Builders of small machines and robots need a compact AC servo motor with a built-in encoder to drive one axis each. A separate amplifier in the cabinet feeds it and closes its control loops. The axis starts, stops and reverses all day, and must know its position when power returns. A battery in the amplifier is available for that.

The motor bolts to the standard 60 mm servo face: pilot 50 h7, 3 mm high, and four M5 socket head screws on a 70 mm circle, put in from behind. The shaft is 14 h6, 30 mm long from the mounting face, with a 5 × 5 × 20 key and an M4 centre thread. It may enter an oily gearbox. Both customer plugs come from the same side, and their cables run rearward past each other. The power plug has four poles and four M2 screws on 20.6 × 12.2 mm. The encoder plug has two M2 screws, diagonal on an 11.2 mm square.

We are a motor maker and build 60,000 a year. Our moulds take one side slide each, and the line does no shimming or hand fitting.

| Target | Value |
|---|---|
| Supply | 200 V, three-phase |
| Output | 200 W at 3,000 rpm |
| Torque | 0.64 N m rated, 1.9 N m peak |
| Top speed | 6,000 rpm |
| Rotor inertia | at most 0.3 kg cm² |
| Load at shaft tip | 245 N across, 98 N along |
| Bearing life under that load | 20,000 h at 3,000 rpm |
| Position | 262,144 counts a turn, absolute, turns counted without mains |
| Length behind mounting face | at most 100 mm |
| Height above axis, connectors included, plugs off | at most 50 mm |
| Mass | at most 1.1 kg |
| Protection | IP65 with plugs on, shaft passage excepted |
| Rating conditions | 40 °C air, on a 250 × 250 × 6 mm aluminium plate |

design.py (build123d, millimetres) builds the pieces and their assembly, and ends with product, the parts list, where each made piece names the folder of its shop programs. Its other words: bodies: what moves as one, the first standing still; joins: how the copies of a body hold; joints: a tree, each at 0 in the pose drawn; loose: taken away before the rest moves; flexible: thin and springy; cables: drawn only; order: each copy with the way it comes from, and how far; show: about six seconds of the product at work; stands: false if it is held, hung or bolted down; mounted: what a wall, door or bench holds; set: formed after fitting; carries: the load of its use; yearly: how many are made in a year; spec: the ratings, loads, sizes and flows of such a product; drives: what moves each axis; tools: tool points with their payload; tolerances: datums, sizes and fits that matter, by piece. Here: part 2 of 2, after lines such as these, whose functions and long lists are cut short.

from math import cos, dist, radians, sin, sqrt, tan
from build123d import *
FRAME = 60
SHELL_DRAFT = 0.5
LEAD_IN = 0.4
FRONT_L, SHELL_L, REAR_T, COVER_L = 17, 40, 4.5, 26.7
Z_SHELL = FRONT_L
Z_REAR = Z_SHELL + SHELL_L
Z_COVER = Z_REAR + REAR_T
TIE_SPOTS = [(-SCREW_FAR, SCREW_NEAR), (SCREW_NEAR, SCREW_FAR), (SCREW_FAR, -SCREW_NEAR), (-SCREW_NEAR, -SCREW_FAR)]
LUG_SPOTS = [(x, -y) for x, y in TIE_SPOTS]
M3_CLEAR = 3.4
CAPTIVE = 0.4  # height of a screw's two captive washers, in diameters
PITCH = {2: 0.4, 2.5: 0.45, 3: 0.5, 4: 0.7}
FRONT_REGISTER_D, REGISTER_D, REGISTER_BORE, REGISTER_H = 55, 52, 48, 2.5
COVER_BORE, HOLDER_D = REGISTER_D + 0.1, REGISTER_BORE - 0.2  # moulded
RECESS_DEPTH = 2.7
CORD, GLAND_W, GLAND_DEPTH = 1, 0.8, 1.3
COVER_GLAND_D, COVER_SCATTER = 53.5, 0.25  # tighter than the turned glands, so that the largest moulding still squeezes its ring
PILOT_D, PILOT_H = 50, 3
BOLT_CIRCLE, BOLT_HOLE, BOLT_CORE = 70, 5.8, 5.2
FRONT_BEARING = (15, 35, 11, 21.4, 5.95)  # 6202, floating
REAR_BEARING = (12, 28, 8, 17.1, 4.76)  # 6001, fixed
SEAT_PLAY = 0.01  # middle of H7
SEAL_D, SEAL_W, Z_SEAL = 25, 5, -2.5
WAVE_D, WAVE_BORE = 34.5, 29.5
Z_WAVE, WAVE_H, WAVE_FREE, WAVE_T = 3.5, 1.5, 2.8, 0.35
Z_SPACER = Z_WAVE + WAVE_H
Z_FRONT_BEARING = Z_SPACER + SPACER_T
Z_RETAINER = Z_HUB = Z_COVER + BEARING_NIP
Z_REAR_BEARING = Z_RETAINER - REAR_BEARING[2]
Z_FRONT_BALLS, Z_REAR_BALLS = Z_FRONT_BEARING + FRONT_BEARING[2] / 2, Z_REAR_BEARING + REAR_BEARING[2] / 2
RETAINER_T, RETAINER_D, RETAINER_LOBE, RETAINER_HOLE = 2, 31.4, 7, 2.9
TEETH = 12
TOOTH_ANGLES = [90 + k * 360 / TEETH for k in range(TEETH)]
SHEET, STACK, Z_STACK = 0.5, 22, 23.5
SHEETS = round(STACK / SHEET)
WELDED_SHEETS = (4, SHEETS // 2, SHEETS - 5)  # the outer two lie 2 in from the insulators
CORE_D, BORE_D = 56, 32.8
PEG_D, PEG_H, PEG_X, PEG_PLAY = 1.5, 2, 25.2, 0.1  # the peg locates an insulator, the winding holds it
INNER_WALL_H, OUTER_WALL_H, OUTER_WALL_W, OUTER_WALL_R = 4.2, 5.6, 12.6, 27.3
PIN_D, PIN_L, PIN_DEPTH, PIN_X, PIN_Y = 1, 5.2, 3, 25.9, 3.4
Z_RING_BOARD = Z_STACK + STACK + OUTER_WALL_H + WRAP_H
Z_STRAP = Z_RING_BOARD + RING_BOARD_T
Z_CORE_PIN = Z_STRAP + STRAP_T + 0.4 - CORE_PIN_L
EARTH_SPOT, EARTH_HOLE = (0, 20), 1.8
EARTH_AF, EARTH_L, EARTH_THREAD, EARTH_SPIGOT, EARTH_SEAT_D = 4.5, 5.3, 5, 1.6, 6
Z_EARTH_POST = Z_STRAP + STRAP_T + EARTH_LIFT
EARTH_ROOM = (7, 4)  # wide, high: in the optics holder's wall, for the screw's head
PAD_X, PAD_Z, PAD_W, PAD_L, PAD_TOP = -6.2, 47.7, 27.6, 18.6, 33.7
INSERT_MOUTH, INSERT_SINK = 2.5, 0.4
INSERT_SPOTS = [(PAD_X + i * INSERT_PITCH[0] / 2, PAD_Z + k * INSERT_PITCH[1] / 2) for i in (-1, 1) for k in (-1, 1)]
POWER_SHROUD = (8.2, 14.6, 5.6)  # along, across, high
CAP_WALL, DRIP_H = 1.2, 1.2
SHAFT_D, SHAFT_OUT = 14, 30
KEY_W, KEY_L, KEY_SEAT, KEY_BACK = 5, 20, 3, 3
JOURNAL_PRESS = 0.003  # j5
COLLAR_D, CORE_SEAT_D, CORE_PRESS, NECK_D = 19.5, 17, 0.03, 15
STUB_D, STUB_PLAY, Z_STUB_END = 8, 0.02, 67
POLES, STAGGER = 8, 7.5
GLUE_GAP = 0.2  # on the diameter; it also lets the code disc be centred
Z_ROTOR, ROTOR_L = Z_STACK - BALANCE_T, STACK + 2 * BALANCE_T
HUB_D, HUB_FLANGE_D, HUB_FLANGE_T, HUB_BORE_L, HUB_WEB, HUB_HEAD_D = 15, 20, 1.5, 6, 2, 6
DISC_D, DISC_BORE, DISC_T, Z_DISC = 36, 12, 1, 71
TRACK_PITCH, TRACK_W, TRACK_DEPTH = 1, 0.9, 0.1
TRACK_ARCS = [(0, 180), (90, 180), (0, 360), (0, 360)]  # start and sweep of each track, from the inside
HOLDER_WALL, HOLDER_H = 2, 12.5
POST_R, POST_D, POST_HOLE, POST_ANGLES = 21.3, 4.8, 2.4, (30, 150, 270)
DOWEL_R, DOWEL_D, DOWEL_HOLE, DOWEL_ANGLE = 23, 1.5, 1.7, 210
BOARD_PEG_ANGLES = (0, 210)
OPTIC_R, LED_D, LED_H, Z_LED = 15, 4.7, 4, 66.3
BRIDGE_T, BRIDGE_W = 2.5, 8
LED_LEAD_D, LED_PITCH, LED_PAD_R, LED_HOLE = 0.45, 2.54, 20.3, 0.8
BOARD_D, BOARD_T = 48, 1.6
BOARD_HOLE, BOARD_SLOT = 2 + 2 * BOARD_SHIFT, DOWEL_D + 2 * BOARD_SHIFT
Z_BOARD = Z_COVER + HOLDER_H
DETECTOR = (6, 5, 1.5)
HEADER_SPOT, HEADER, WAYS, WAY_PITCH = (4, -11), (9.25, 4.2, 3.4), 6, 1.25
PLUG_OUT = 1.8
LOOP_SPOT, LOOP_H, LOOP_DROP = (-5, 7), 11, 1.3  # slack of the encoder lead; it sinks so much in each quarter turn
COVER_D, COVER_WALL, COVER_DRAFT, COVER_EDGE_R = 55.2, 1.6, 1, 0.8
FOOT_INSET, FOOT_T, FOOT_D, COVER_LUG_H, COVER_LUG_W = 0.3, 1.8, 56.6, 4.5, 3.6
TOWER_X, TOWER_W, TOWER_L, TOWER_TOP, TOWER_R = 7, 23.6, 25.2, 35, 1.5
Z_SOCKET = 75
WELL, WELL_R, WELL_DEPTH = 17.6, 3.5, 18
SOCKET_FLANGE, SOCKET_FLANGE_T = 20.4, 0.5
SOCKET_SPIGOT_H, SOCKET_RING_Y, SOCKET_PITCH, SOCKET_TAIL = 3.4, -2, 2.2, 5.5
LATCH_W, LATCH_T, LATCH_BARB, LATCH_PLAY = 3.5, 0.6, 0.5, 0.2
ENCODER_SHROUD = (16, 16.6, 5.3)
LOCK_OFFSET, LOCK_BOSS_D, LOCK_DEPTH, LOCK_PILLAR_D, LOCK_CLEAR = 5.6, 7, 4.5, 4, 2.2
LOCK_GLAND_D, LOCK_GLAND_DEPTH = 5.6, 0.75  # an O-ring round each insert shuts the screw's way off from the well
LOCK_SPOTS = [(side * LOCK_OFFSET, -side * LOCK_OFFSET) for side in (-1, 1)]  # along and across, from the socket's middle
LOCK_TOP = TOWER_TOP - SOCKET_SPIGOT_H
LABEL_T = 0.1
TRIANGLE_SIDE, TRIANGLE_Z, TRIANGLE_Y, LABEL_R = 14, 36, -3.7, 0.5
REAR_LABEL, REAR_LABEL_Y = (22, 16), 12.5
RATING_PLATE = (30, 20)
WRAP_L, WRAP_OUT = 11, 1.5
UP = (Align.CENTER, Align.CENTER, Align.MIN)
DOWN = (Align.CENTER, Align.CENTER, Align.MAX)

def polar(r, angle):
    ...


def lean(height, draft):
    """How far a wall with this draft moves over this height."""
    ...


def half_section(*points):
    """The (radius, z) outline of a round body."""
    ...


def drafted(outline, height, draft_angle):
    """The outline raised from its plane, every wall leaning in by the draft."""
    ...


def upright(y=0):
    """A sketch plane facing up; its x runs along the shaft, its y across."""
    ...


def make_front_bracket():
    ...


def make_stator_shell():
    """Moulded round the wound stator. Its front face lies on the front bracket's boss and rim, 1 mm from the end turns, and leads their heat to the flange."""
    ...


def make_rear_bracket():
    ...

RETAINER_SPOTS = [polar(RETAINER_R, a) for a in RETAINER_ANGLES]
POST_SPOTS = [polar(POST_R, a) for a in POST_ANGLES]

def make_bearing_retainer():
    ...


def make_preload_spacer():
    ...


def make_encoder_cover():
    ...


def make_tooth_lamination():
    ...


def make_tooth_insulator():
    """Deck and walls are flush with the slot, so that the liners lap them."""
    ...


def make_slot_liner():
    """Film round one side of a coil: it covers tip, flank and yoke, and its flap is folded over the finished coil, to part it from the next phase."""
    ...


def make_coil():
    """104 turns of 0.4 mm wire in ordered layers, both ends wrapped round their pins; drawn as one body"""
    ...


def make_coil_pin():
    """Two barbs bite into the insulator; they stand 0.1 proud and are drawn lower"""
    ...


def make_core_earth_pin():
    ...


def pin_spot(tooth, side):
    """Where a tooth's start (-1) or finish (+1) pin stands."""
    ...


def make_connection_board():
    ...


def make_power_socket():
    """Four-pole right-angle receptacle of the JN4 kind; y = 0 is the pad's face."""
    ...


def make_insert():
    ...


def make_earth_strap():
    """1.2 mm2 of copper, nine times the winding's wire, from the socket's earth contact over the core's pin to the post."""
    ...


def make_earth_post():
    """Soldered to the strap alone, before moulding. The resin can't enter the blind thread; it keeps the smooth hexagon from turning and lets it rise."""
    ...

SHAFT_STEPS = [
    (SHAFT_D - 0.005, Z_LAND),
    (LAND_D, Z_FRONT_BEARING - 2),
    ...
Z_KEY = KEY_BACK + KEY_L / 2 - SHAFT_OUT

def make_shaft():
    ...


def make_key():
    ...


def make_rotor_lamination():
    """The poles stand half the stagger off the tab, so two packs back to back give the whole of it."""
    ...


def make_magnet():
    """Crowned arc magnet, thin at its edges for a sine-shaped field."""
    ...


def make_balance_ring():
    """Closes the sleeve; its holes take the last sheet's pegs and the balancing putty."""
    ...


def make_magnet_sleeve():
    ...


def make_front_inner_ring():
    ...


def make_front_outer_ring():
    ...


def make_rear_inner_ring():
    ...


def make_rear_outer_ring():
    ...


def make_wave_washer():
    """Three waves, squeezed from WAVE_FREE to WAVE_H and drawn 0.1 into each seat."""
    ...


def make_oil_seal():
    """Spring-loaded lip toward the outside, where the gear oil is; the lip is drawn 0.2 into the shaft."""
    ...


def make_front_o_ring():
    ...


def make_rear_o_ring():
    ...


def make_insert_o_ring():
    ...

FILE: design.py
def make_socket_o_ring():
    """Stretched round the socket's square spigot."""
    side = WELL - 2 * GLAND_W + CORD
    with BuildPart() as ring:
        with BuildSketch(upright(), mode=Mode.PRIVATE) as path:
            RectangleRounded(side, side, WELL_R - GLAND_W + CORD / 2)
        wire = path.sketch.wire()
        with BuildSketch(Plane(wire @ 0, z_dir=wire % 0)):
            Circle(CORD / 2)
        sweep(path=wire)
    return ring.part


# ---------------------------------------------------------------- encoder

HUB_L = Z_DISC - Z_HUB + DISC_T + 0.2


def hub_outline():
    """(radius, z) of the hub's outside, from the bearing to the disc's spigot."""
    seat, spigot = Z_DISC - Z_HUB, (DISC_BORE - GLUE_GAP) / 2
    return [(HUB_D / 2 - 0.3, 0), (HUB_D / 2, 0.3), (HUB_D / 2, seat - HUB_FLANGE_T), (HUB_FLANGE_D / 2, seat - HUB_FLANGE_T), (HUB_FLANGE_D / 2, seat),
            (spigot, seat), (spigot, HUB_L - 0.3), (spigot - 0.3, HUB_L)]


def make_disc_hub():
    with BuildPart() as hub:
        revolve(half_section((0, 0), *hub_outline(), (0, HUB_L)), Axis.Z)
        revolve(half_section((0, 0), (STUB_D / 2 + 0.3, 0), (STUB_D / 2, 0.3), (STUB_D / 2, HUB_BORE_L), (M3_CLEAR / 2, HUB_BORE_L), (M3_CLEAR / 2, HUB_BORE_L + HUB_WEB),
                             (HUB_HEAD_D / 2, HUB_BORE_L + HUB_WEB), (HUB_HEAD_D / 2, HUB_L), (0, HUB_L)), Axis.Z, mode=Mode.SUBTRACT)
    return hub.part


def make_code_disc():
    """Chromed glass with four tracks. Two half-turn sectors count the turns; a pseudo-random track of 10 bits names each of the
    1,024 lines of the outer one, whose sine is split 256 ways: 18 bits. Those two have lines 0.1 apart and are drawn as rings"""
    with BuildPart() as disc:
        Cylinder(DISC_D / 2, DISC_T, align=UP)
        Cylinder(DISC_BORE / 2, DISC_T, align=UP, mode=Mode.SUBTRACT)
        for k, (start, sweep_angle) in enumerate(TRACK_ARCS):
            r, floor = OPTIC_R + (k - (len(TRACK_ARCS) - 1) / 2) * TRACK_PITCH - TRACK_W / 2, DISC_T - TRACK_DEPTH
            track = revolve(half_section((r, floor), (r + TRACK_W, floor), (r + TRACK_W, DISC_T), (r, DISC_T)), Axis.Z, sweep_angle, mode=Mode.PRIVATE)
            add(track, rotation=(0, 0, start), mode=Mode.SUBTRACT)
    return disc.part


BRIDGE_Z = Z_LED + 0.5 - Z_COVER
BOARD_PEG_SPOTS = [polar(DOWEL_R, a) for a in BOARD_PEG_ANGLES]
LED_PAD_SPOTS = [(LED_PAD_R, side * LED_PITCH / 2) for side in (-1, 1)]


def holder_bore():
    """The room inside the holder's wall, between its three screw posts."""
    with BuildSketch() as bore:
        Circle(REGISTER_BORE / 2 - HOLDER_WALL)
        with Locations(*POST_SPOTS):
            Circle(POST_D / 2, mode=Mode.SUBTRACT)
        fillet([v for v in bore.vertices() if abs(v.Y) > 0.01], 1)
    return bore.sketch


def make_optics_holder():
    """Parted at the underside of the bridge that carries the LED."""
    r = HOLDER_D / 2
    with BuildPart() as holder:
        revolve(half_section((0, 0), (r - LEAD_IN, 0), (r, LEAD_IN), (r, REGISTER_H), (r + 0.05, BRIDGE_Z), (r - 0.05, HOLDER_H), (0, HOLDER_H)), Axis.Z)
        for height in (HOLDER_H - BRIDGE_Z, -BRIDGE_Z):
            add(drafted(Pos(0, 0, BRIDGE_Z) * holder_bore(), height, -SHELL_DRAFT), mode=Mode.SUBTRACT)
        with BuildSketch(Plane.XY.offset(BRIDGE_Z)):
            with Locations((OPTIC_R + 1, 0)):
                Circle(BRIDGE_W / 2 + 0.6)
                Rectangle(r - OPTIC_R - 2, BRIDGE_W + 1.2, align=(Align.MIN, Align.CENTER))
            with Locations((OPTIC_R, 0)):
                Circle(LED_D / 2 + 0.05, mode=Mode.SUBTRACT)
            with Locations(*LED_PAD_SPOTS):
                Circle(0.6, mode=Mode.SUBTRACT)
        extrude(amount=BRIDGE_T)
        with Locations(*POST_SPOTS):
            Cylinder(POST_HOLE / 2, HOLDER_H, align=UP, mode=Mode.SUBTRACT)
        with BuildSketch():
            with Locations((EARTH_SPOT[0], r)):
                Rectangle(EARTH_ROOM[0], 3 * HOLDER_WALL)
        extrude(amount=EARTH_ROOM[1], taper=COVER_DRAFT, mode=Mode.SUBTRACT)
        with Locations(polar(DOWEL_R, DOWEL_ANGLE)):
            Cylinder(DOWEL_D / 2, PEG_H, align=DOWN)
        with Locations(*[(x, y, HOLDER_H) for x, y in BOARD_PEG_SPOTS]):
            Cylinder(DOWEL_D / 2, BOARD_T, align=UP)
        chamfer(holder.edges().group_by(Axis.Z)[0] + holder.edges().group_by(Axis.Z)[-1], 0.3)
    return holder.part


def make_led():
    """Collimating LED; its leads are formed to pass the disc's rim and reach the board."""
    with BuildPart() as led:
        Cylinder(LED_D / 2 + 0.35, 0.5, align=UP)
        Cylinder(LED_D / 2, LED_H, align=UP)
        fillet(led.edges().sort_by(Axis.Z)[-1], 0.9)
        for x, y in LED_PAD_SPOTS:
            with BuildLine() as lead:
                FilletPolyline((0, y, 0.2), (0, y, -1.2), (x - OPTIC_R, y, -1.2), (x - OPTIC_R, y, Z_BOARD + BOARD_T + 0.6 - Z_LED), radius=0.7)
            with BuildSketch(Plane((0, y, 0.2))):
                Circle(LED_LEAD_D / 2)
            sweep(path=lead.wire())
    return led.part


def encoder_board_outline():
    with BuildSketch() as board:
        Circle(BOARD_D / 2)
        for angle in BOARD_PEG_ANGLES:
            with Locations(polar(DOWEL_R + 1, angle)):
                SlotCenterToCenter(2, BOARD_SLOT, rotation=angle, mode=Mode.SUBTRACT)
    return board.sketch


def make_encoder_board():
    with BuildPart() as board:
        with BuildSketch():
            add(encoder_board_outline())
            with Locations(*POST_SPOTS):
                Circle(BOARD_HOLE / 2, mode=Mode.SUBTRACT)
            with Locations(*LED_PAD_SPOTS):
                Circle(LED_HOLE / 2, mode=Mode.SUBTRACT)
        extrude(amount=BOARD_T)
    return board.part


def make_detector():
    with BuildPart() as chip:
        Box(*DETECTOR, align=DOWN)
        with Locations((0, 0, -DETECTOR[2])):
            Box(5.2, 2, 0.2, mode=Mode.SUBTRACT)
    return chip.part


def make_board_header():
    """PicoBlade 53261, six ways, open toward +y."""
    wide, deep, high = HEADER
    with BuildPart() as header:
        with Locations((0, 0.5, 0)):
            Box(wide, deep, high, align=UP)
        with Locations((0, 0.8, 0)):
            Box(wide + 3.4, 2.6, 1, align=UP)
        with Locations((0, 1.1, 0.5)):
            Box(wide - 1.2, deep - 1.2, high - 1, align=UP, mode=Mode.SUBTRACT)
        with Locations((0, -2.2, 0)), GridLocations(WAY_PITCH, 0, WAYS, 1):
            Box(0.3, 1.4, 0.25, align=UP)
        with Locations((-2.5, 1.1, high - 0.6)):
            Box(1, deep - 1.2, 1, align=UP, mode=Mode.SUBTRACT)  # keyway
    return header.part


def make_board_plug():
    wide, deep, high = HEADER
    with BuildPart() as plug:
        with Locations((0, 1.1, 0.49)):
            Box(wide - 1.18, deep - 1.2, high - 0.98, align=UP)
        with Locations((0, 2.6 + PLUG_OUT / 2, 0.2)):
            Box(wide, PLUG_OUT, high - 0.2, align=UP)
        with Locations((-2.5, 1.1, high - 0.6)):
            Box(0.8, deep - 1.2, 0.6, align=UP)
    return plug.part


def make_encoder_socket():
    """Nine-pole panel receptacle; two latches hold it until the plug is screwed down through its pillars. y = 0 is the tower's face."""
    along, across, high = ENCODER_SHROUD
    spigot, top = WELL - 0.3, SOCKET_FLANGE_T + high
    with BuildPart() as socket:
        with BuildSketch(upright()):
            RectangleRounded(SOCKET_FLANGE, SOCKET_FLANGE, 4)
        extrude(amount=SOCKET_FLANGE_T)
        with BuildSketch(upright()):
            RectangleRounded(along, across, 2)
        extrude(amount=top)
        with BuildSketch(upright(top)):
            RectangleRounded(along - 2.4, across - 2.4, 1)
            with Locations((along / 2 - 1.2, 3)):
                Rectangle(2.4, 1.5, mode=Mode.SUBTRACT)  # key
            with Locations(*LOCK_SPOTS):
                Circle(LOCK_PILLAR_D / 2, mode=Mode.SUBTRACT)
        extrude(amount=-high, mode=Mode.SUBTRACT)
        with BuildSketch(upright()):
            RectangleRounded(spigot, spigot, WELL_R - 0.15)
        extrude(amount=-SOCKET_SPIGOT_H)
        with BuildSketch(upright(SOCKET_RING_Y)):
            Rectangle(WELL, WELL)
            RectangleRounded(WELL - 2 * GLAND_W, WELL - 2 * GLAND_W, WELL_R - GLAND_W, mode=Mode.SUBTRACT)
        extrude(amount=GLAND_DEPTH / 2, both=True, mode=Mode.SUBTRACT)
        with BuildSketch(upright(-SOCKET_TAIL)):
            with GridLocations(SOCKET_PITCH, SOCKET_PITCH, 3, 3):
                Circle(0.35)
        extrude(amount=SOCKET_TAIL + top - 1)
        with BuildSketch(upright(top)):
            with Locations(*LOCK_SPOTS):
                Circle(LOCK_CLEAR / 2)
        extrude(amount=-top - SOCKET_SPIGOT_H, mode=Mode.SUBTRACT)
        # the latches hook under the cover's round inside, their ends sloping as a lead-in
        for side in (-1, 1):
            catch = COVER_BORE / 2 - lean(Z_SOCKET - Z_COVER + side * (spigot / 2 + LATCH_BARB) - RECESS_DEPTH, COVER_DRAFT) - LATCH_PLAY
            with BuildPart(mode=Mode.PRIVATE) as latch:
                z = [side * (spigot / 2 + step) for step in (-LATCH_T, 0, LATCH_BARB)]
                revolve(half_section((TOWER_TOP, z[0]), (TOWER_TOP, z[1]), (catch, z[1]), (catch, z[2]), (catch - 0.2, z[2]), (catch - 1.2, z[1]), (catch - 1.2, z[0])), Axis.Z)
                with Locations((TOWER_X, TOWER_TOP - SOCKET_SPIGOT_H + 0.2, 0)):
                    Box(LATCH_W, 12, WELL + 2, align=(Align.CENTER, Align.MAX, Align.CENTER), mode=Mode.INTERSECT)
            with Locations((-TOWER_X, -TOWER_TOP, 0)):
                add(latch.part)
    return socket.part


# ---------------------------------------------------------------- screws, caps and labels

def screw(d, length, head_d, head_h, captive=False, hexagon=False):
    """z = 0 is the face that bears on the work; captive: with a plain and a spring washer under the head."""
    under = CAPTIVE * d if captive else 0
    top = under + head_h
    with BuildPart() as part:
        with Locations((0, 0, under)):
            Cylinder(head_d / 2, head_h, align=UP)
        fillet(part.edges().sort_by(Axis.Z)[-1], 0.25 if hexagon else 0.55 * head_h)
        with Locations((0, 0, under)):
            Cylinder(d / 2, length, align=DOWN)
        chamfer(part.edges().sort_by(Axis.Z)[0], 0.12 * d)
        if captive:
            revolve(half_section((d / 2, 0), (d, 0), (d, 0.35 * under), (0.87 * d, 0.4 * under), (0.93 * d, 0.55 * under), (0.93 * d, 0.9 * under), (0.83 * d, under), (d / 2, under)), Axis.Z)
        with BuildSketch(Plane((0, 0, top), z_dir=(0, 0, -1))):
            if hexagon:
                RegularPolygon(1.25, 6, major_radius=False)
            else:
                Rectangle(d, 0.26 * d)
                Rectangle(0.26 * d, d)
        extrude(amount=0.6 * head_h, taper=0 if hexagon else 8, mode=Mode.SUBTRACT)
    return part.part


def make_tie_screw():
    return screw(3, 55, 5.5, 2.2, captive=True)


def make_cover_screw():
    return screw(3, 10, 5.5, 2.2, captive=True)


def make_earth_screw():
    return screw(3, 8, 5.5, 2.2, captive=True)


def make_retainer_screw():
    return screw(2.5, 6, 5, 2.1)


def make_board_screw():
    return screw(2, 20, 3.5, 1.3, captive=True)


def make_hub_screw():
    return screw(3, 8, 5.5, 3, hexagon=True)


def dust_cap(along, across, high, corner, drip):
    """Dipped vinyl, with the drip on its crown."""
    top = high + CAP_WALL
    with BuildPart() as cap:
        with BuildSketch(upright()):
            RectangleRounded(along + 2 * CAP_WALL, across + 2 * CAP_WALL, corner + CAP_WALL)
        extrude(amount=top)
        fillet(cap.edges().group_by(Axis.Y)[-1], 1.9)
        with BuildSketch():
            with BuildLine():
                flank = Spline((drip, top - 0.05), (drip / 2, top + DRIP_H / 3), (0.9, top + 0.8 * DRIP_H), (0, top + DRIP_H), tangents=[(-1, 0.08), (-1, 0)])
                Polyline(flank @ 1, (0, top - 0.5), (drip, top - 0.5), flank @ 0)
            make_face()
        revolve(axis=Axis.Y)
        with BuildSketch(upright()):
            RectangleRounded(along - 0.04, across - 0.04, corner)
        extrude(amount=high, mode=Mode.SUBTRACT)
    return cap.part


def make_power_cap():
    return dust_cap(*POWER_SHROUD, 1.3, 3.3)


def make_encoder_cap():
    return dust_cap(*ENCODER_SHROUD, 2, 6)


def make_shaft_wrap():
    """Crumpled rust-inhibiting paper round the shaft's end and its key."""
    with BuildPart() as wrap:
        for z, swell, twist in ((0, 0, 0), (WRAP_L / 3, 0.7, 12), (2 * WRAP_L / 3, 0.1, -5), (WRAP_L, -0.2, 8)):
            with BuildSketch(Plane.XY.offset(z)):
                Polygon(*[polar(SHAFT_D / 2 + 0.8 + swell + 0.4 * (k % 2) + 2.4 * max(sin(radians(30 * k + twist)), 0) ** 3, 30 * k + twist) for k in range(12)], align=None)
        loft(ruled=True)
        Cylinder(SHAFT_D / 2 + 0.05, WRAP_L, align=UP, mode=Mode.SUBTRACT)
        Box(KEY_W + 0.04, SHAFT_D / 2 - KEY_SEAT + KEY_W, WRAP_L, align=(Align.CENTER, Align.MIN, Align.MIN), mode=Mode.SUBTRACT)
    return wrap.part


def make_heat_label():
    with BuildPart() as label:
        with BuildSketch() as outline:
            RegularPolygon(TRIANGLE_SIDE / sqrt(3), 3, rotation=90)
            fillet(outline.vertices(), LABEL_R)
        extrude(amount=LABEL_T)
    return label.part


def oblong_label(wide, high):
    with BuildPart() as label:
        with BuildSketch():
            RectangleRounded(wide, high, LABEL_R)
        extrude(amount=LABEL_T)
    return label.part


def make_shock_label():
    return oblong_label(*REAR_LABEL)


def make_rating_plate():
    return oblong_label(*RATING_PLATE)


# ---------------------------------------------------------------- assembly

MOTOR = Plane((0, 0, FRAME / 2), x_dir=(0, 1, 0), z_dir=(1, 0, 0)).location


def at(z=0, x=0, y=0, turn=0):
    """A place in the motor: behind the mounting face, across, above the axis, and turned about z."""
    return MOTOR * Pos(x, y, z) * Rot(0, 0, turn)


def on_side(side, z, y):
    """A place on the shell's near (-1) or far (+1) side."""
    x = side * (FRAME / 2 - lean(Z_REAR - z, SHELL_DRAFT))
    return at(z, x, y) * Rot(0, side * (90 + SHELL_DRAFT), 0)


def spot(z, x=0, y=0):
    return [z, x, y + FRAME / 2]


KEY_TURN = 180  # the key stands below
ROWS = [(Z_STACK, -STAGGER / 2), (Z_STACK + STACK / 2, STAGGER / 2)]
PACKS = [at(Z_STACK + STACK / 2, turn=KEY_TURN) * Rot(0, flip, 0) for flip in (180, 0)]  # back to back

if __name__ == "__main__":
    tooth_lamination, insulator, liner, coil, coil_pin = make_tooth_lamination(), make_tooth_insulator(), make_slot_liner(), make_coil(), make_coil_pin()
    rotor_lamination, magnet, balance_ring = make_rotor_lamination(), make_magnet(), make_balance_ring()
    rear_o_ring, insert, insert_o_ring = make_rear_o_ring(), make_insert(), make_insert_o_ring()
    tie_screw, cover_screw, retainer_screw, board_screw = make_tie_screw(), make_cover_screw(), make_retainer_screw(), make_board_screw()
    over = Rot(180, 0, 0)
    assembly = Compound(children=[
        at() * make_front_bracket(),  # Front bracket-1
        at(Z_SHELL) * make_stator_shell(),  # Stator shell-1
        at(Z_REAR) * make_rear_bracket(),  # Rear bracket-1
        at(Z_COVER) * make_encoder_cover(),  # Encoder cover-1
        *[at(Z_STACK + i * SHEET, turn=a) * tooth_lamination for a in TOOTH_ANGLES for i in range(SHEETS)],  # Tooth lamination
        *[place * insulator for a in TOOTH_ANGLES for place in (at(Z_STACK, turn=a) * over, at(Z_STACK + STACK, turn=a))],  # Tooth insulator
        *[at(Z_STACK + STACK / 2, turn=a) * flip * liner for a in TOOTH_ANGLES for flip in (over, Pos())],  # Slot liner
        *[at(Z_STACK, turn=a) * coil for a in TOOTH_ANGLES],  # Coil
        *[at(Z_STACK + STACK + OUTER_WALL_H - PIN_DEPTH, *pin_spot(k, side)) * coil_pin for k in range(TEETH) for side in (-1, 1)],  # Coil pin
        at(Z_CORE_PIN, 0, CORE_D / 2) * make_core_earth_pin(),  # Core earth pin-1
        at(Z_RING_BOARD) * make_connection_board(),  # Connection board-1
        at(Z_STRAP) * make_earth_strap(),  # Earth strap-1
        at(Z_EARTH_POST, *EARTH_SPOT) * make_earth_post(),  # Earth post-1
        at(PAD_Z, PAD_X, PAD_TOP) * make_power_socket(),  # Power socket-1
        *[at(z, x, PAD_TOP - INSERT_SINK) * Rot(-90, 0, 0) * insert for x, z in INSERT_SPOTS],  # Insert
        *[at(Z_SOCKET + along, TOWER_X + across, LOCK_TOP) * Rot(-90, 0, 0) * insert for along, across in LOCK_SPOTS],  # Insert
        at(turn=KEY_TURN) * make_shaft(),  # Shaft-1
        at(Z_KEY, *polar(SHAFT_D / 2 - KEY_SEAT, 90 + KEY_TURN), KEY_TURN) * make_key(),  # Key-1
        *[pack * Pos(0, 0, i * SHEET) * rotor_lamination for pack in PACKS for i in range(SHEETS // 2)],  # Rotor lamination
        *[at(z, turn=turn + k * 360 / POLES) * magnet for z, turn in ROWS for k in range(POLES)],  # Magnet
        *[pack * Pos(0, 0, STACK / 2) * Rot(0, 0, STAGGER / 2) * balance_ring for pack in PACKS],  # Balance ring
        at(Z_ROTOR) * make_magnet_sleeve(),  # Magnet sleeve-1
        at(Z_FRONT_BEARING) * make_front_inner_ring(),  # Front inner ring-1
        at(Z_FRONT_BEARING) * make_front_outer_ring(),  # Front outer ring-1
        at(Z_REAR_BEARING) * make_rear_inner_ring(),  # Rear inner ring-1
        at(Z_REAR_BEARING) * make_rear_outer_ring(),  # Rear outer ring-1
        at(Z_WAVE) * make_wave_washer(),  # Wave washer-1
        at(Z_SPACER) * make_preload_spacer(),  # Preload spacer-1
        at(Z_RETAINER) * make_bearing_retainer(),  # Bearing retainer-1
        *[at(Z_RETAINER + RETAINER_T, x, y) * retainer_screw for x, y in RETAINER_SPOTS],  # Retainer screw
        at(Z_SEAL) * make_oil_seal(),  # Oil seal-1
        at(Z_SHELL - GLAND_DEPTH / 2) * make_front_o_ring(),  # Front O-ring-1
        *[at(z) * rear_o_ring for z in (Z_REAR - GLAND_DEPTH / 2, Z_COVER + GLAND_DEPTH / 2)],  # Rear O-ring
        *[at(Z_COVER, x, y, 20) * tie_screw for x, y in TIE_SPOTS],  # Tie screw
        at(Z_COVER, *EARTH_SPOT) * make_earth_screw(),  # Earth screw-1
        at(Z_COVER) * make_optics_holder(),  # Optics holder-1
        at(Z_LED, OPTIC_R) * make_led(),  # LED-1
        at(Z_HUB) * make_disc_hub(),  # Disc hub-1
        at(Z_DISC) * make_code_disc(),  # Code disc-1
        at(Z_HUB + HUB_BORE_L + HUB_WEB) * make_hub_screw(),  # Hub screw-1
        at(Z_BOARD) * make_encoder_board(),  # Encoder board-1
        at(Z_BOARD, OPTIC_R) * make_detector(),  # Detector-1
        at(Z_BOARD + BOARD_T, *HEADER_SPOT) * make_board_header(),  # Board header-1
        at(Z_BOARD + BOARD_T, *HEADER_SPOT) * make_board_plug(),  # Board plug-1
        *[at(Z_BOARD + BOARD_T, x, y) * board_screw for x, y in POST_SPOTS],  # Board screw
        *[at(Z_COVER + COVER_LUG_H, x, y, 20) * cover_screw for x, y in LUG_SPOTS],  # Cover screw
        at(Z_SOCKET, TOWER_X, TOWER_TOP) * make_encoder_socket(),  # Encoder socket-1
        at(Z_SOCKET, TOWER_X, TOWER_TOP + SOCKET_RING_Y) * make_socket_o_ring(),  # Socket O-ring-1
        *[at(Z_SOCKET + along, TOWER_X + across, LOCK_TOP - LOCK_GLAND_DEPTH / 2) * Rot(-90, 0, 0) * insert_o_ring for along, across in LOCK_SPOTS],  # Insert O-ring
        at(PAD_Z, PAD_X, PAD_TOP) * make_power_cap(),  # Power cap-1
        at(Z_SOCKET, TOWER_X, TOWER_TOP + SOCKET_FLANGE_T) * make_encoder_cap(),  # Encoder cap-1
        at(-SHAFT_OUT - WRAP_OUT, turn=KEY_TURN) * make_shaft_wrap(),  # Shaft wrap-1
        on_side(-1, TRIANGLE_Z, TRIANGLE_Y) * make_heat_label(),  # Heat label-1
        at(Z_COVER + COVER_L, 0, REAR_LABEL_Y) * make_shock_label(),  # Shock label-1
        on_side(1, TRIANGLE_Z, 0) * make_rating_plate(),  # Rating plate-1
    ])


BACK, FRONT, TOP = [1, 0, 0], [-1, 0, 0], [0, 0, 1]


def copies(name, count):
    return [f"{name}-{n + 1}" for n in range(count)]


def outward(angle):
    return [0, *polar(1, angle)]


def put(names, way, travel):
    return {"put": [names] if isinstance(names, str) else names, "from": way, "travel": travel}


def tooth_sheet(tooth, sheet):
    return f"Tooth lamination-{tooth % TEETH * SHEETS + sheet + 1}"


def tooth_pair(name, tooth):
    return f"{name}-{2 * tooth + 1}", f"{name}-{2 * tooth + 2}"


def tooth_joins(k):
    """Sheets are locked by their dimples; each joint of the ring has three laser spots, 0.3 deep, on the outer rim."""
    front, rear = tooth_pair("Tooth insulator", k)
    coil = f"Coil-{k + 1}"
    return [
        *[[tooth_sheet(k, i), tooth_sheet(k, i + 1), "press"] for i in range(SHEETS - 1)],
        *[[tooth_sheet(k, i), tooth_sheet(k + 1, i), "weld"] for i in WELDED_SHEETS],
        *[[coil, under, "tie"] for under in (front, rear, *tooth_pair("Slot liner", k))],
        *[join for p in tooth_pair("Coil pin", k) for join in ([p, rear, "press"], [coil, p, "solder"], [p, "Connection board-1", "solder"])],
    ]


def pack_steps(name, sheets, way=BACK):
    """A pack is stacked in the stamping die, a sheet at each stroke, and comes to the line as one part."""
    return {"group": name, "steps": [{"put": sheets[:1]}, *[put(sheet, way, 2) for sheet in sheets[1:]]]}


def tooth_steps(k):
    (front, rear), liners = tooth_pair("Tooth insulator", k), tooth_pair("Slot liner", k)
    return {"group": f"tooth {k + 1}", "steps": [
        {"put": [f"@tooth pack {k + 1}"]},
        put(front, FRONT, 4), put(rear, BACK, 4), put(list(tooth_pair("Coil pin", k)), BACK, 5),
        put(liners[0], outward(TOOTH_ANGLES[k] - 90), 8), put(liners[1], outward(TOOTH_ANGLES[k] + 90), 8),
        {"put": [f"Coil-{k + 1}"], "in_place": "wound"}]}


def encoder_wire(k, colour):
    """From a tail of the socket, once round a loop behind the board, to its way in the plug; the loop lets the cover be held aside."""
    tail_x, tail_z = TOWER_X + (k // 2 - 1) * SOCKET_PITCH, Z_SOCKET + k % 2 * SOCKET_PITCH
    way_x, way_z = HEADER_SPOT[0] + (k - (WAYS - 1) / 2) * WAY_PITCH, Z_BOARD + BOARD_T + 1.8
    (x, y), z = LOOP_SPOT, Z_BOARD + LOOP_H
    r = way_x - x
    return {"d": 0.8, "finish": f"{colour} plastic", "through": [
        ["housing", spot(tail_z, tail_x, TOWER_TOP - SOCKET_TAIL), [0, 0, -1]],
        ["housing", spot(tail_z + 3, tail_x, 22), [0.6, 0, -0.8]],
        *[["housing", spot(z - q * LOOP_DROP, x + r * cos(radians(90 * q)), y - r * sin(radians(90 * q))), [-0.1 * (q > 0), *polar(1, -90 - 90 * q)]] for q in range(5)],
        ["housing", spot(way_z, way_x, HEADER_SPOT[1] + 2.6 + PLUG_OUT), [0, 0, -1]]]}


def male(d, length):
    return [{"male": True, "d": d, "pitch": PITCH[d], "from": [0, 0, 0], "to": [0, 0, CAPTIVE * d - length]}]


def fit(d, z, under, over):
    """Limits on the diameter d, as drawn, of the round face at z."""
    return {"at": [0, 0, z], "d": d, "size": [under, over]}


BLACK = "#2b2b2a plastic"
ROTOR_SHEETS, MAGNETS = copies("Rotor lamination", SHEETS), copies("Magnet", 2 * POLES)
ROTOR_PACKS = ROTOR_SHEETS[:SHEETS // 2], ROTOR_SHEETS[SHEETS // 2:]
PAD_INSERTS, TOWER_INSERTS = copies("Insert", 6)[:4], copies("Insert", 6)[4:]
POTTED = [*copies("Tooth lamination", TEETH * SHEETS), *copies("Tooth insulator", 2 * TEETH), *copies("Slot liner", 2 * TEETH), *copies("Coil", TEETH),
          *copies("Coil pin", 2 * TEETH), "Core earth pin-1", "Connection board-1", "Earth strap-1", "Earth post-1", "Power socket-1", *PAD_INSERTS]

product = {
    "name": "AC servo motor 200 W with absolute encoder",
    "yearly": 60000,
    "pieces": {
        "Front bracket": {"folder": "front_bracket", "material": "aluminium A380", "finish": "#b9b6ae aluminium"},
        # an alumina-filled grade of 1.5 W/m K: the winding's heat leaves through it
        "Stator shell": {"folder": "stator_shell", "material": "BMC", "finish": "#333331 plastic"},
        "Rear bracket": {"folder": "rear_bracket", "material": "aluminium A380", "finish": "#28282c paint"},
        "Encoder cover": {"folder": "encoder_cover", "material": "PBT-GF30 V0", "finish": BLACK},
        "Tooth lamination": {"folder": "tooth_lamination", "material": "electrical steel M400-50A", "finish": "steel"},
        "Tooth insulator": {"folder": "tooth_insulator", "material": "PPS-GF40", "finish": "#e6dfc6 plastic"},
        "Slot liner": {"bought": "folded slot liner, polyester film 0.2, class B", "material": "PET", "finish": "white plastic"},

        # the wire is bought and wound on each tooth
        "Coil": {"bought": "enamelled copper winding wire 0.4 mm, 104 turns, 1.0 ohm, 200 V class", "material": "copper", "finish": "copper", "grams": 8.3},
        "Coil pin": {"bought": "barbed terminal pin 1.0 x 5.2, tinned brass", "material": "brass", "finish": "tin"},
        "Core earth pin": {"bought": "tinned steel terminal pin 1.2 x 12", "material": "steel", "finish": "tin"},
        "Connection board": {"folder": "connection_board", "material": "FR4", "finish": "green"},
        "Earth strap": {"folder": "earth_strap", "material": "copper", "finish": "tin", "set": True},
        "Earth post": {"bought": "earth terminal post, tinned brass hexagon 4.5 x 5.3 with a blind M3 thread and a solder spigot", "material": "brass", "finish": "tin",
                       "threads": [{"male": False, "d": 3, "pitch": PITCH[3], "from": [0, 0, EARTH_L], "to": [0, 0, EARTH_L - EARTH_THREAD]}]},
        "Power socket": {"bought": "4-pole power connector JN4, right-angle board receptacle, 250 V 5 A, IP65", "material": "PBT-GF30 V0", "finish": "black plastic", "grams": 1.6},
        "Insert": {"bought": "INSERT M2x4"},
        "Shaft": {"folder": "shaft", "material": "steel C45", "finish": "steel"},
        "Key": {"bought": "parallel key DIN 6885 A 5x5x20", "material": "steel C45", "finish": "steel"},
        "Rotor lamination": {"folder": "rotor_lamination", "material": "electrical steel M400-50A", "finish": "steel"},
        "Magnet": {"bought": "arc magnet NdFeB N48SH 9.9 x 2.75 x 11, nickel plated", "material": "NdFeB", "finish": "nickel", "grams": 1.8},
        "Balance ring": {"folder": "balance_ring", "material": "sintered bronze", "finish": "bronze"},
        "Magnet sleeve": {"folder": "magnet_sleeve", "material": "stainless steel 304", "finish": "stainless steel"},
        "Front inner ring": {"bought": "BEARING 6202"},
        "Front outer ring": {"bought": "BEARING 6202"},
        "Rear inner ring": {"bought": "BEARING 6001"},
        "Rear outer ring": {"bought": "BEARING 6001"},
        "Wave washer": {"bought": f"wave washer {WAVE_D} x {WAVE_BORE} x {WAVE_T}, free height {WAVE_FREE}, 40 N", "material": "spring steel", "finish": "blackened steel", "flexible": True},
        "Preload spacer": {"folder": "preload_spacer", "material": "PA6-GF30", "finish": "#d9d2b8 plastic"},
        "Bearing retainer": {"folder": "bearing_retainer", "material": "galvanised steel DX51D", "finish": "zinc steel"},
        "Retainer screw": {"bought": "ISO7045 M2.5x6"},
        "Oil seal": {"bought": "radial shaft seal 15 x 25 x 5 NBR", "material": "rubber NBR", "finish": "black rubber", "grams": 3},
        "Front O-ring": {"bought": "ORING 55x1"},
        "Rear O-ring": {"bought": "ORING 52x1"},
        "Tie screw": {"bought": "pan head screw M3x55 with captive spring and plain washers", "material": "steel", "finish": "nickel", "threads": male(3, 55)},
        "Earth screw": {"bought": "pan head screw M3x8 with captive spring and plain washers", "material": "steel", "finish": "nickel", "threads": male(3, 8)},
        "Optics holder": {"folder": "optics_holder", "material": "PPS-GF40", "finish": "#4a4238 plastic"},
        "LED": {"bought": "infrared LED 850 nm 20 mA with collimating lens, TO-18", "material": "glass", "finish": "gold", "grams": 0.3},
        "Disc hub": {"folder": "disc_hub", "material": "aluminium 6061-T6", "finish": "aluminium"},
        "Code disc": {"bought": "chromed glass code disc 36 x 12 x 1, 1024 lines with a 10 bit pseudo-random track", "material": "glass", "finish": "chrome", "grams": 2.2},
        "Hub screw": {"bought": "ISO4762 M3x8"},
        "Encoder board": {"folder": "encoder_board", "material": "FR4", "finish": "green"},
        "Detector": {"bought": "optical encoder chip, 18 bit absolute, with micropower turn counter, 3.3 V, DFN 6 x 5", "material": "epoxy", "finish": "black plastic", "grams": 0.1},
        "Board header": {"bought": "header Molex PicoBlade 53261, 6 ways, 1 A", "material": "PA6", "finish": "#e8e0c8 plastic", "grams": 0.2},
        "Board plug": {"bought": "crimp plug Molex PicoBlade 51021, 6 ways, 1 A", "material": "PA6", "finish": "white plastic", "grams": 0.2},
        "Board screw": {"bought": "pan head screw M2x20 with captive spring and plain washers", "material": "steel", "finish": "nickel", "threads": male(2, 20)},
        "Cover screw": {"bought": "pan head screw M3x10 with captive spring and plain washers", "material": "steel", "finish": "nickel", "threads": male(3, 10)},
        "Encoder socket": {"bought": "9-pole encoder connector, panel receptacle for a plug with two M2 screws, 30 V 1 A, IP65", "material": "PBT-GF30 V0", "finish": BLACK, "grams": 3},
        "Socket O-ring": {"bought": "O-ring NBR 18 x 1", "material": "rubber NBR", "finish": "black rubber"},
        "Insert O-ring": {"bought": "ORING 3x1"},
        "Power cap": {"bought": "dipped vinyl dust cap 8.2 x 14.6", "material": "PVC", "finish": "#1c1d1c plastic"},
        "Encoder cap": {"bought": "dipped vinyl dust cap 16 x 16.6", "material": "PVC", "finish": "#1c1d1c plastic"},
        "Shaft wrap": {"bought": "rust-inhibiting crepe paper tape 11 mm", "material": "card", "finish": "#d8a860 paint", "grams": 0.3},
        "Heat label": {"folder": "heat_label", "material": "PET", "finish": "#f0cc1e plastic"},
        "Shock label": {"folder": "shock_label", "material": "PET", "finish": "#e6e2ea plastic"},
        "Rating plate": {"folder": "rating_plate", "material": "PET", "finish": "#c4c6c8 plastic"},
    },
    "bodies": {
        "housing": ["Front bracket-1"],
        "rotor": ["Shaft-1", "Key-1", *ROTOR_SHEETS, *MAGNETS, "Balance ring-1", "Balance ring-2", "Magnet sleeve-1", "Front inner ring-1", "Rear inner ring-1",
                  "Disc hub-1", "Code disc-1", "Hub screw-1"],
        "wrap": ["Shaft wrap-1"],
        "power cap": ["Power cap-1"],
        "encoder cap": ["Encoder cap-1"],
    },
    "joins": [
        *[join for k in range(TEETH) for join in tooth_joins(k)],
        ["Core earth pin-1", tooth_sheet(0, WELDED_SHEETS[-1]), "weld"], ["Core earth pin-1", "Connection board-1", "solder"], ["Power socket-1", "Connection board-1", "solder"],
        *[["Earth strap-1", part, "solder"] for part in ("Power socket-1", "Core earth pin-1", "Earth post-1")],
        *[["Stator shell-1", part, "overmould"] for part in POTTED],
        *[[part, "Shaft-1", "press"] for part in ("Key-1", *ROTOR_SHEETS, "Balance ring-1", "Balance ring-2", "Front inner ring-1", "Rear inner ring-1")],
        *[[sheet, after, "press"] for pack in ROTOR_PACKS for sheet, after in zip(pack, pack[1:])],
        # each magnet is bonded to all the sheets of its row; the middle one is named
        *[[magnet, ROTOR_SHEETS[n // POLES * SHEETS // 2 + SHEETS // 4], "glue"] for n, magnet in enumerate(MAGNETS)],
        ["Magnet sleeve-1", "Balance ring-1", "glue"], ["Magnet sleeve-1", "Balance ring-2", "glue"],
        ["Oil seal-1", "Front bracket-1", "press"],
        *[[part, "Encoder cover-1", "press"] for part in TOWER_INSERTS],  # heat-set
        ["Code disc-1", "Disc hub-1", "glue"],
        ["Hub screw-1", "Shaft-1", "glue"],  # thread locker, as the shaft turns both ways
        *[[part, "Rear bracket-1", "glue"] for part in copies("Retainer screw", 3)],  # thread locker; at 0.1 N m the three clamp the bearing with 600 N
        ["LED-1", "Optics holder-1", "glue"],
        *[[part, "Encoder board-1", "solder"] for part in ("LED-1", "Detector-1", "Board header-1")],
        ["Board plug-1", "Board header-1", "press"],  # contacts and a friction lock hold it
        ["Encoder socket-1", "Encoder cover-1", "snap"],
        ["Heat label-1", "Stator shell-1", "glue"], ["Rating plate-1", "Stator shell-1", "glue"], ["Shock label-1", "Encoder cover-1", "glue"],
    ],
    "joints": [
        {"name": "shaft", "type": "hinge", "on": "housing", "moves": "rotor", "at": spot(0), "axis": FRONT},
        # shipping protection, pulled off before use; the soft caps grip by their stretch and the paper is wound on
        {"name": "wrap", "type": "slide", "on": "rotor", "moves": "wrap", "at": spot(-SHAFT_OUT), "axis": FRONT, "range": [0, 25], "loose": True},
        {"name": "power cap", "type": "slide", "on": "housing", "moves": "power cap", "at": spot(PAD_Z, PAD_X, PAD_TOP), "axis": TOP, "range": [0, 20], "loose": True},
        {"name": "encoder cap", "type": "slide", "on": "housing", "moves": "encoder cap", "at": spot(Z_SOCKET, TOWER_X, TOWER_TOP), "axis": TOP, "range": [0, 20], "loose": True},
    ],
    # Direct drive, 0.5 N m/A less friction and saturation: 0.64 N m within 1.4 A at 3,000 rpm, 1.9 N m at 4.3 A; 185 V of back-EMF at 6,000 rpm
    # 4.1 ohm a phase and 11 A/mm2: 32 W in the hot copper and 9 W of iron loss and friction raise the winding about 65 K on a 250 x 250 x 6 plate (class B: 80 K)
    "drives": [{"joint": "shaft", "by": ["Coil-1", "Magnet-1"], "rated": 0.64, "peak": 1.9, "speed": 36000, "brake": False}],
    # The payload is the 245 N that may act across the shaft
    "tools": [{"on": "Shaft-1", "at": spot(-SHAFT_OUT), "payload_kg": 25}],
    # Rails, all from the servo amplifier in its cabinet, which has the fuses and the overload trip; its contactor and dynamic brake are the stop circuit:
    #   U, V, W   200 V three-phase PWM, 1.4 A rated, 4.3 A peak: power socket, connection board, coil pins, four coils a phase, star point
    #   earth     power socket, earth strap, core earth pin, and the earth post, which a screw of its own draws onto the rear bracket;
    #             that bracket's faces are free of paint, and the tie screws bond the front bracket to it
    #   5 V       0.1 A: encoder socket, red and black wires, plug, encoder board; one regulator feeds processor, memory and line driver, a second LED and detector
    #   battery   3.6 V, 20 uA: orange wire, to that second regulator once the 5 V is gone; the detector then flashes the LED and counts the turns
    #   data      RS-485: blue and white wires, clamped by a TVS array at the board's header; shield: grey wire
    "cables": [
        *[encoder_wire(k, colour) for k, colour in enumerate(("grey", "orange", "white", "blue", "black", "red"))],
    ],
    "order": [
        *[pack_steps(f"tooth pack {k + 1}", [tooth_sheet(k, i) for i in range(SHEETS)]) for k in range(TEETH)],
        pack_steps("rotor pack 1", ROTOR_PACKS[0], FRONT), pack_steps("rotor pack 2", ROTOR_PACKS[1]),
        *[tooth_steps(k) for k in range(TEETH)],
        {"group": "connection", "steps": [{"put": ["Connection board-1"]}, put("Power socket-1", FRONT, 5), put("Earth strap-1", BACK, 3), put("Earth post-1", BACK, 4)]},
        {"group": "stator", "steps": [
            {"put": ["@tooth 1"]}, *[put(f"@tooth {k + 1}", BACK, 36) for k in range(1, TEETH)],
            put("Core earth pin-1", TOP, 4), put("@connection", BACK, 12),
            # the inserts stand on the mould's slide, the earth post in its core, and the shell is moulded round everything; it is listed as put on
            put(PAD_INSERTS, TOP, 6), put("Stator shell-1", FRONT, 42)]},
        {"group": "rotor", "steps": [
            {"put": ["Shaft-1"]}, put("Balance ring-1", BACK, 50), put("@rotor pack 1", BACK, 47), put("@rotor pack 2", BACK, 36),
            *[put(magnet, outward(ROWS[n // POLES][1] + n * 360 / POLES), 5) for n, magnet in enumerate(MAGNETS)],
            put("Balance ring-2", BACK, 25), put("Magnet sleeve-1", BACK, 50), put(["Front inner ring-1", "Front outer ring-1"], FRONT, 48)]},
        {"group": "rear end", "steps": [
            {"put": ["Rear bracket-1"]}, put(["Rear inner ring-1", "Rear outer ring-1"], BACK, 12), put("Bearing retainer-1", BACK, 5), put(copies("Retainer screw", 3), BACK, 8),
            put("Rear O-ring-1", FRONT, 8)]},
        {"group": "frame", "steps": [{"put": ["@stator"]}, put("@rear end", BACK, 8), put("Earth screw-1", BACK, 10)]},
        # the shaft stands with its tip on the anvil, in a fixture that guides the stator over the magnets;
        # a sleeve through the retainer presses on the rear inner ring alone, so that no force passes the balls
        {"group": "motor", "steps": [{"put": ["@rotor"]}, put("@frame", BACK, 55)]},
        {"group": "optics", "steps": [{"put": ["Optics holder-1"]}, put("LED-1", FRONT, 18)]},
        {"group": "board", "steps": [{"put": ["Encoder board-1"]}, put("Detector-1", FRONT, 3), put("Board header-1", BACK, 3)]},
        {"group": "socket", "steps": [{"put": ["Encoder socket-1"]}, put("Socket O-ring-1", [0, 0, -1], 12)]},
        {"group": "cover", "steps": [{"put": ["Encoder cover-1"]}, put(TOWER_INSERTS, TOP, 9), put(copies("Insert O-ring", 2), TOP, 6),
                                     put("@socket", TOP, 14)]},  # the socket's lead and plug go through the well first
        {"put": ["Front bracket-1"]},
        put("Wave washer-1", BACK, 15), put("Preload spacer-1", BACK, 14), put("Front O-ring-1", BACK, 4),
        # heat paste is spread on the front bracket's boss and rim; the front bearing slides into its seat
        put("@motor", BACK, 50), put(copies("Tie screw", 4), BACK, 56),
        put("@optics", BACK, 8), put("Disc hub-1", BACK, 16), put("Hub screw-1", BACK, 12),
        # with the shaft turning under a camera, the disc is nudged on the clamped hub until its tracks run true to 0.005; then UV light cures its glue
        put("Code disc-1", BACK, 8),
        # with the shaft turning, a gripper shifts the board until sine and cosine are strongest, to 0.05; then its screws are tightened and the LED is soldered
        put("@board", BACK, 6), put(copies("Board screw", 3), BACK, 22), put("Rear O-ring-2", BACK, 20),
        put("Board plug-1", TOP, 5), put("@cover", BACK, 22), put(copies("Cover screw", 4), BACK, 32),
        # the seal goes on over a sleeve that covers keyway and shoulder
        put("Oil seal-1", FRONT, 35), put("Key-1", outward(90 + KEY_TURN), 5),
        put("Heat label-1", [0, -1, 0], 3), put("Rating plate-1", [0, 1, 0], 3), put("Shock label-1", BACK, 3),
        put("Shaft wrap-1", FRONT, 12), put(["Power cap-1", "Encoder cap-1"], TOP, 8),
    ],
    "show": [
        {"move": {"wrap": 25, "power cap": 20, "encoder cap": 20}, "seconds": 1},
        {"move": {"shaft": 90}, "seconds": 0.7},
        {"move": {"shaft": -180}, "seconds": 1.2},
        {"move": {"shaft": 1080}, "seconds": 3, "steady": True},
    ],
    "tolerances": {
        "Shaft": {"datums": [[CORE_SEAT_D / 2, 0, Z_STACK], [COLLAR_D / 2 - LEAD_IN, 0, SHAFT_STEPS[2][1]]], "features": [
            fit(SHAFT_STEPS[0][0], Z_KEY, -0.006, 0.005),  # 14 h6
            fit(FRONT_BEARING[0] + JOURNAL_PRESS, Z_FRONT_BALLS, -0.006, 0.002),  # 15 j5
            fit(REAR_BEARING[0] + JOURNAL_PRESS, Z_REAR_BALLS, -0.006, 0.002),  # 12 j5
            fit(CORE_SEAT_D + CORE_PRESS, Z_ROTOR + ROTOR_L / 2, 0, 0.012)]},  # the bronze rings stay tight when hot
        "Rotor lamination": {"features": [fit(CORE_SEAT_D, SHEET / 2, -0.035, 0.02)]},  # 0.01 tight at least, so that reversing torque never works the tab
        "Front bracket": {"features": [
            fit(PILOT_D - 0.01, -PILOT_H / 2, -0.015, 0.01),  # 50 h7
            fit(FRONT_BEARING[1] + SEAT_PLAY, Z_FRONT_BALLS, -SEAT_PLAY, 0.015)]},  # 35 H7
        "Rear bracket": {"features": [fit(REAR_BEARING[1] + SEAT_PLAY, 0, -SEAT_PLAY, 0.011)]},  # 28 H7
        "Encoder cover": {"features": [
            fit(COVER_GLAND_D, GLAND_DEPTH / 2, -COVER_SCATTER / 2, COVER_SCATTER / 2),
            fit(COVER_BORE, (GLAND_DEPTH + RECESS_DEPTH) / 2, -COVER_SCATTER / 2, COVER_SCATTER / 2)]},
    },
    "carries": [{"on": ["Shaft-1"], "newtons": 245}],
    "stands": False,
    "mounted": ["Front bracket-1"],
    "spec": {"grams": 940, "volts": 200, "watts": 200, "ip": 65, "mates": [["Front bracket-1", f"PCD {BOLT_CIRCLE}"]],
             "loads": [{"on": "Shaft-1", "newtons": 245, "way": [0, 0, -1], "at": spot(-SHAFT_OUT)}, {"on": "Shaft-1", "newtons": 98, "way": BACK, "at": spot(-SHAFT_OUT)},
                       {"joint": "shaft", "newton_metres": 1.9}]},
}
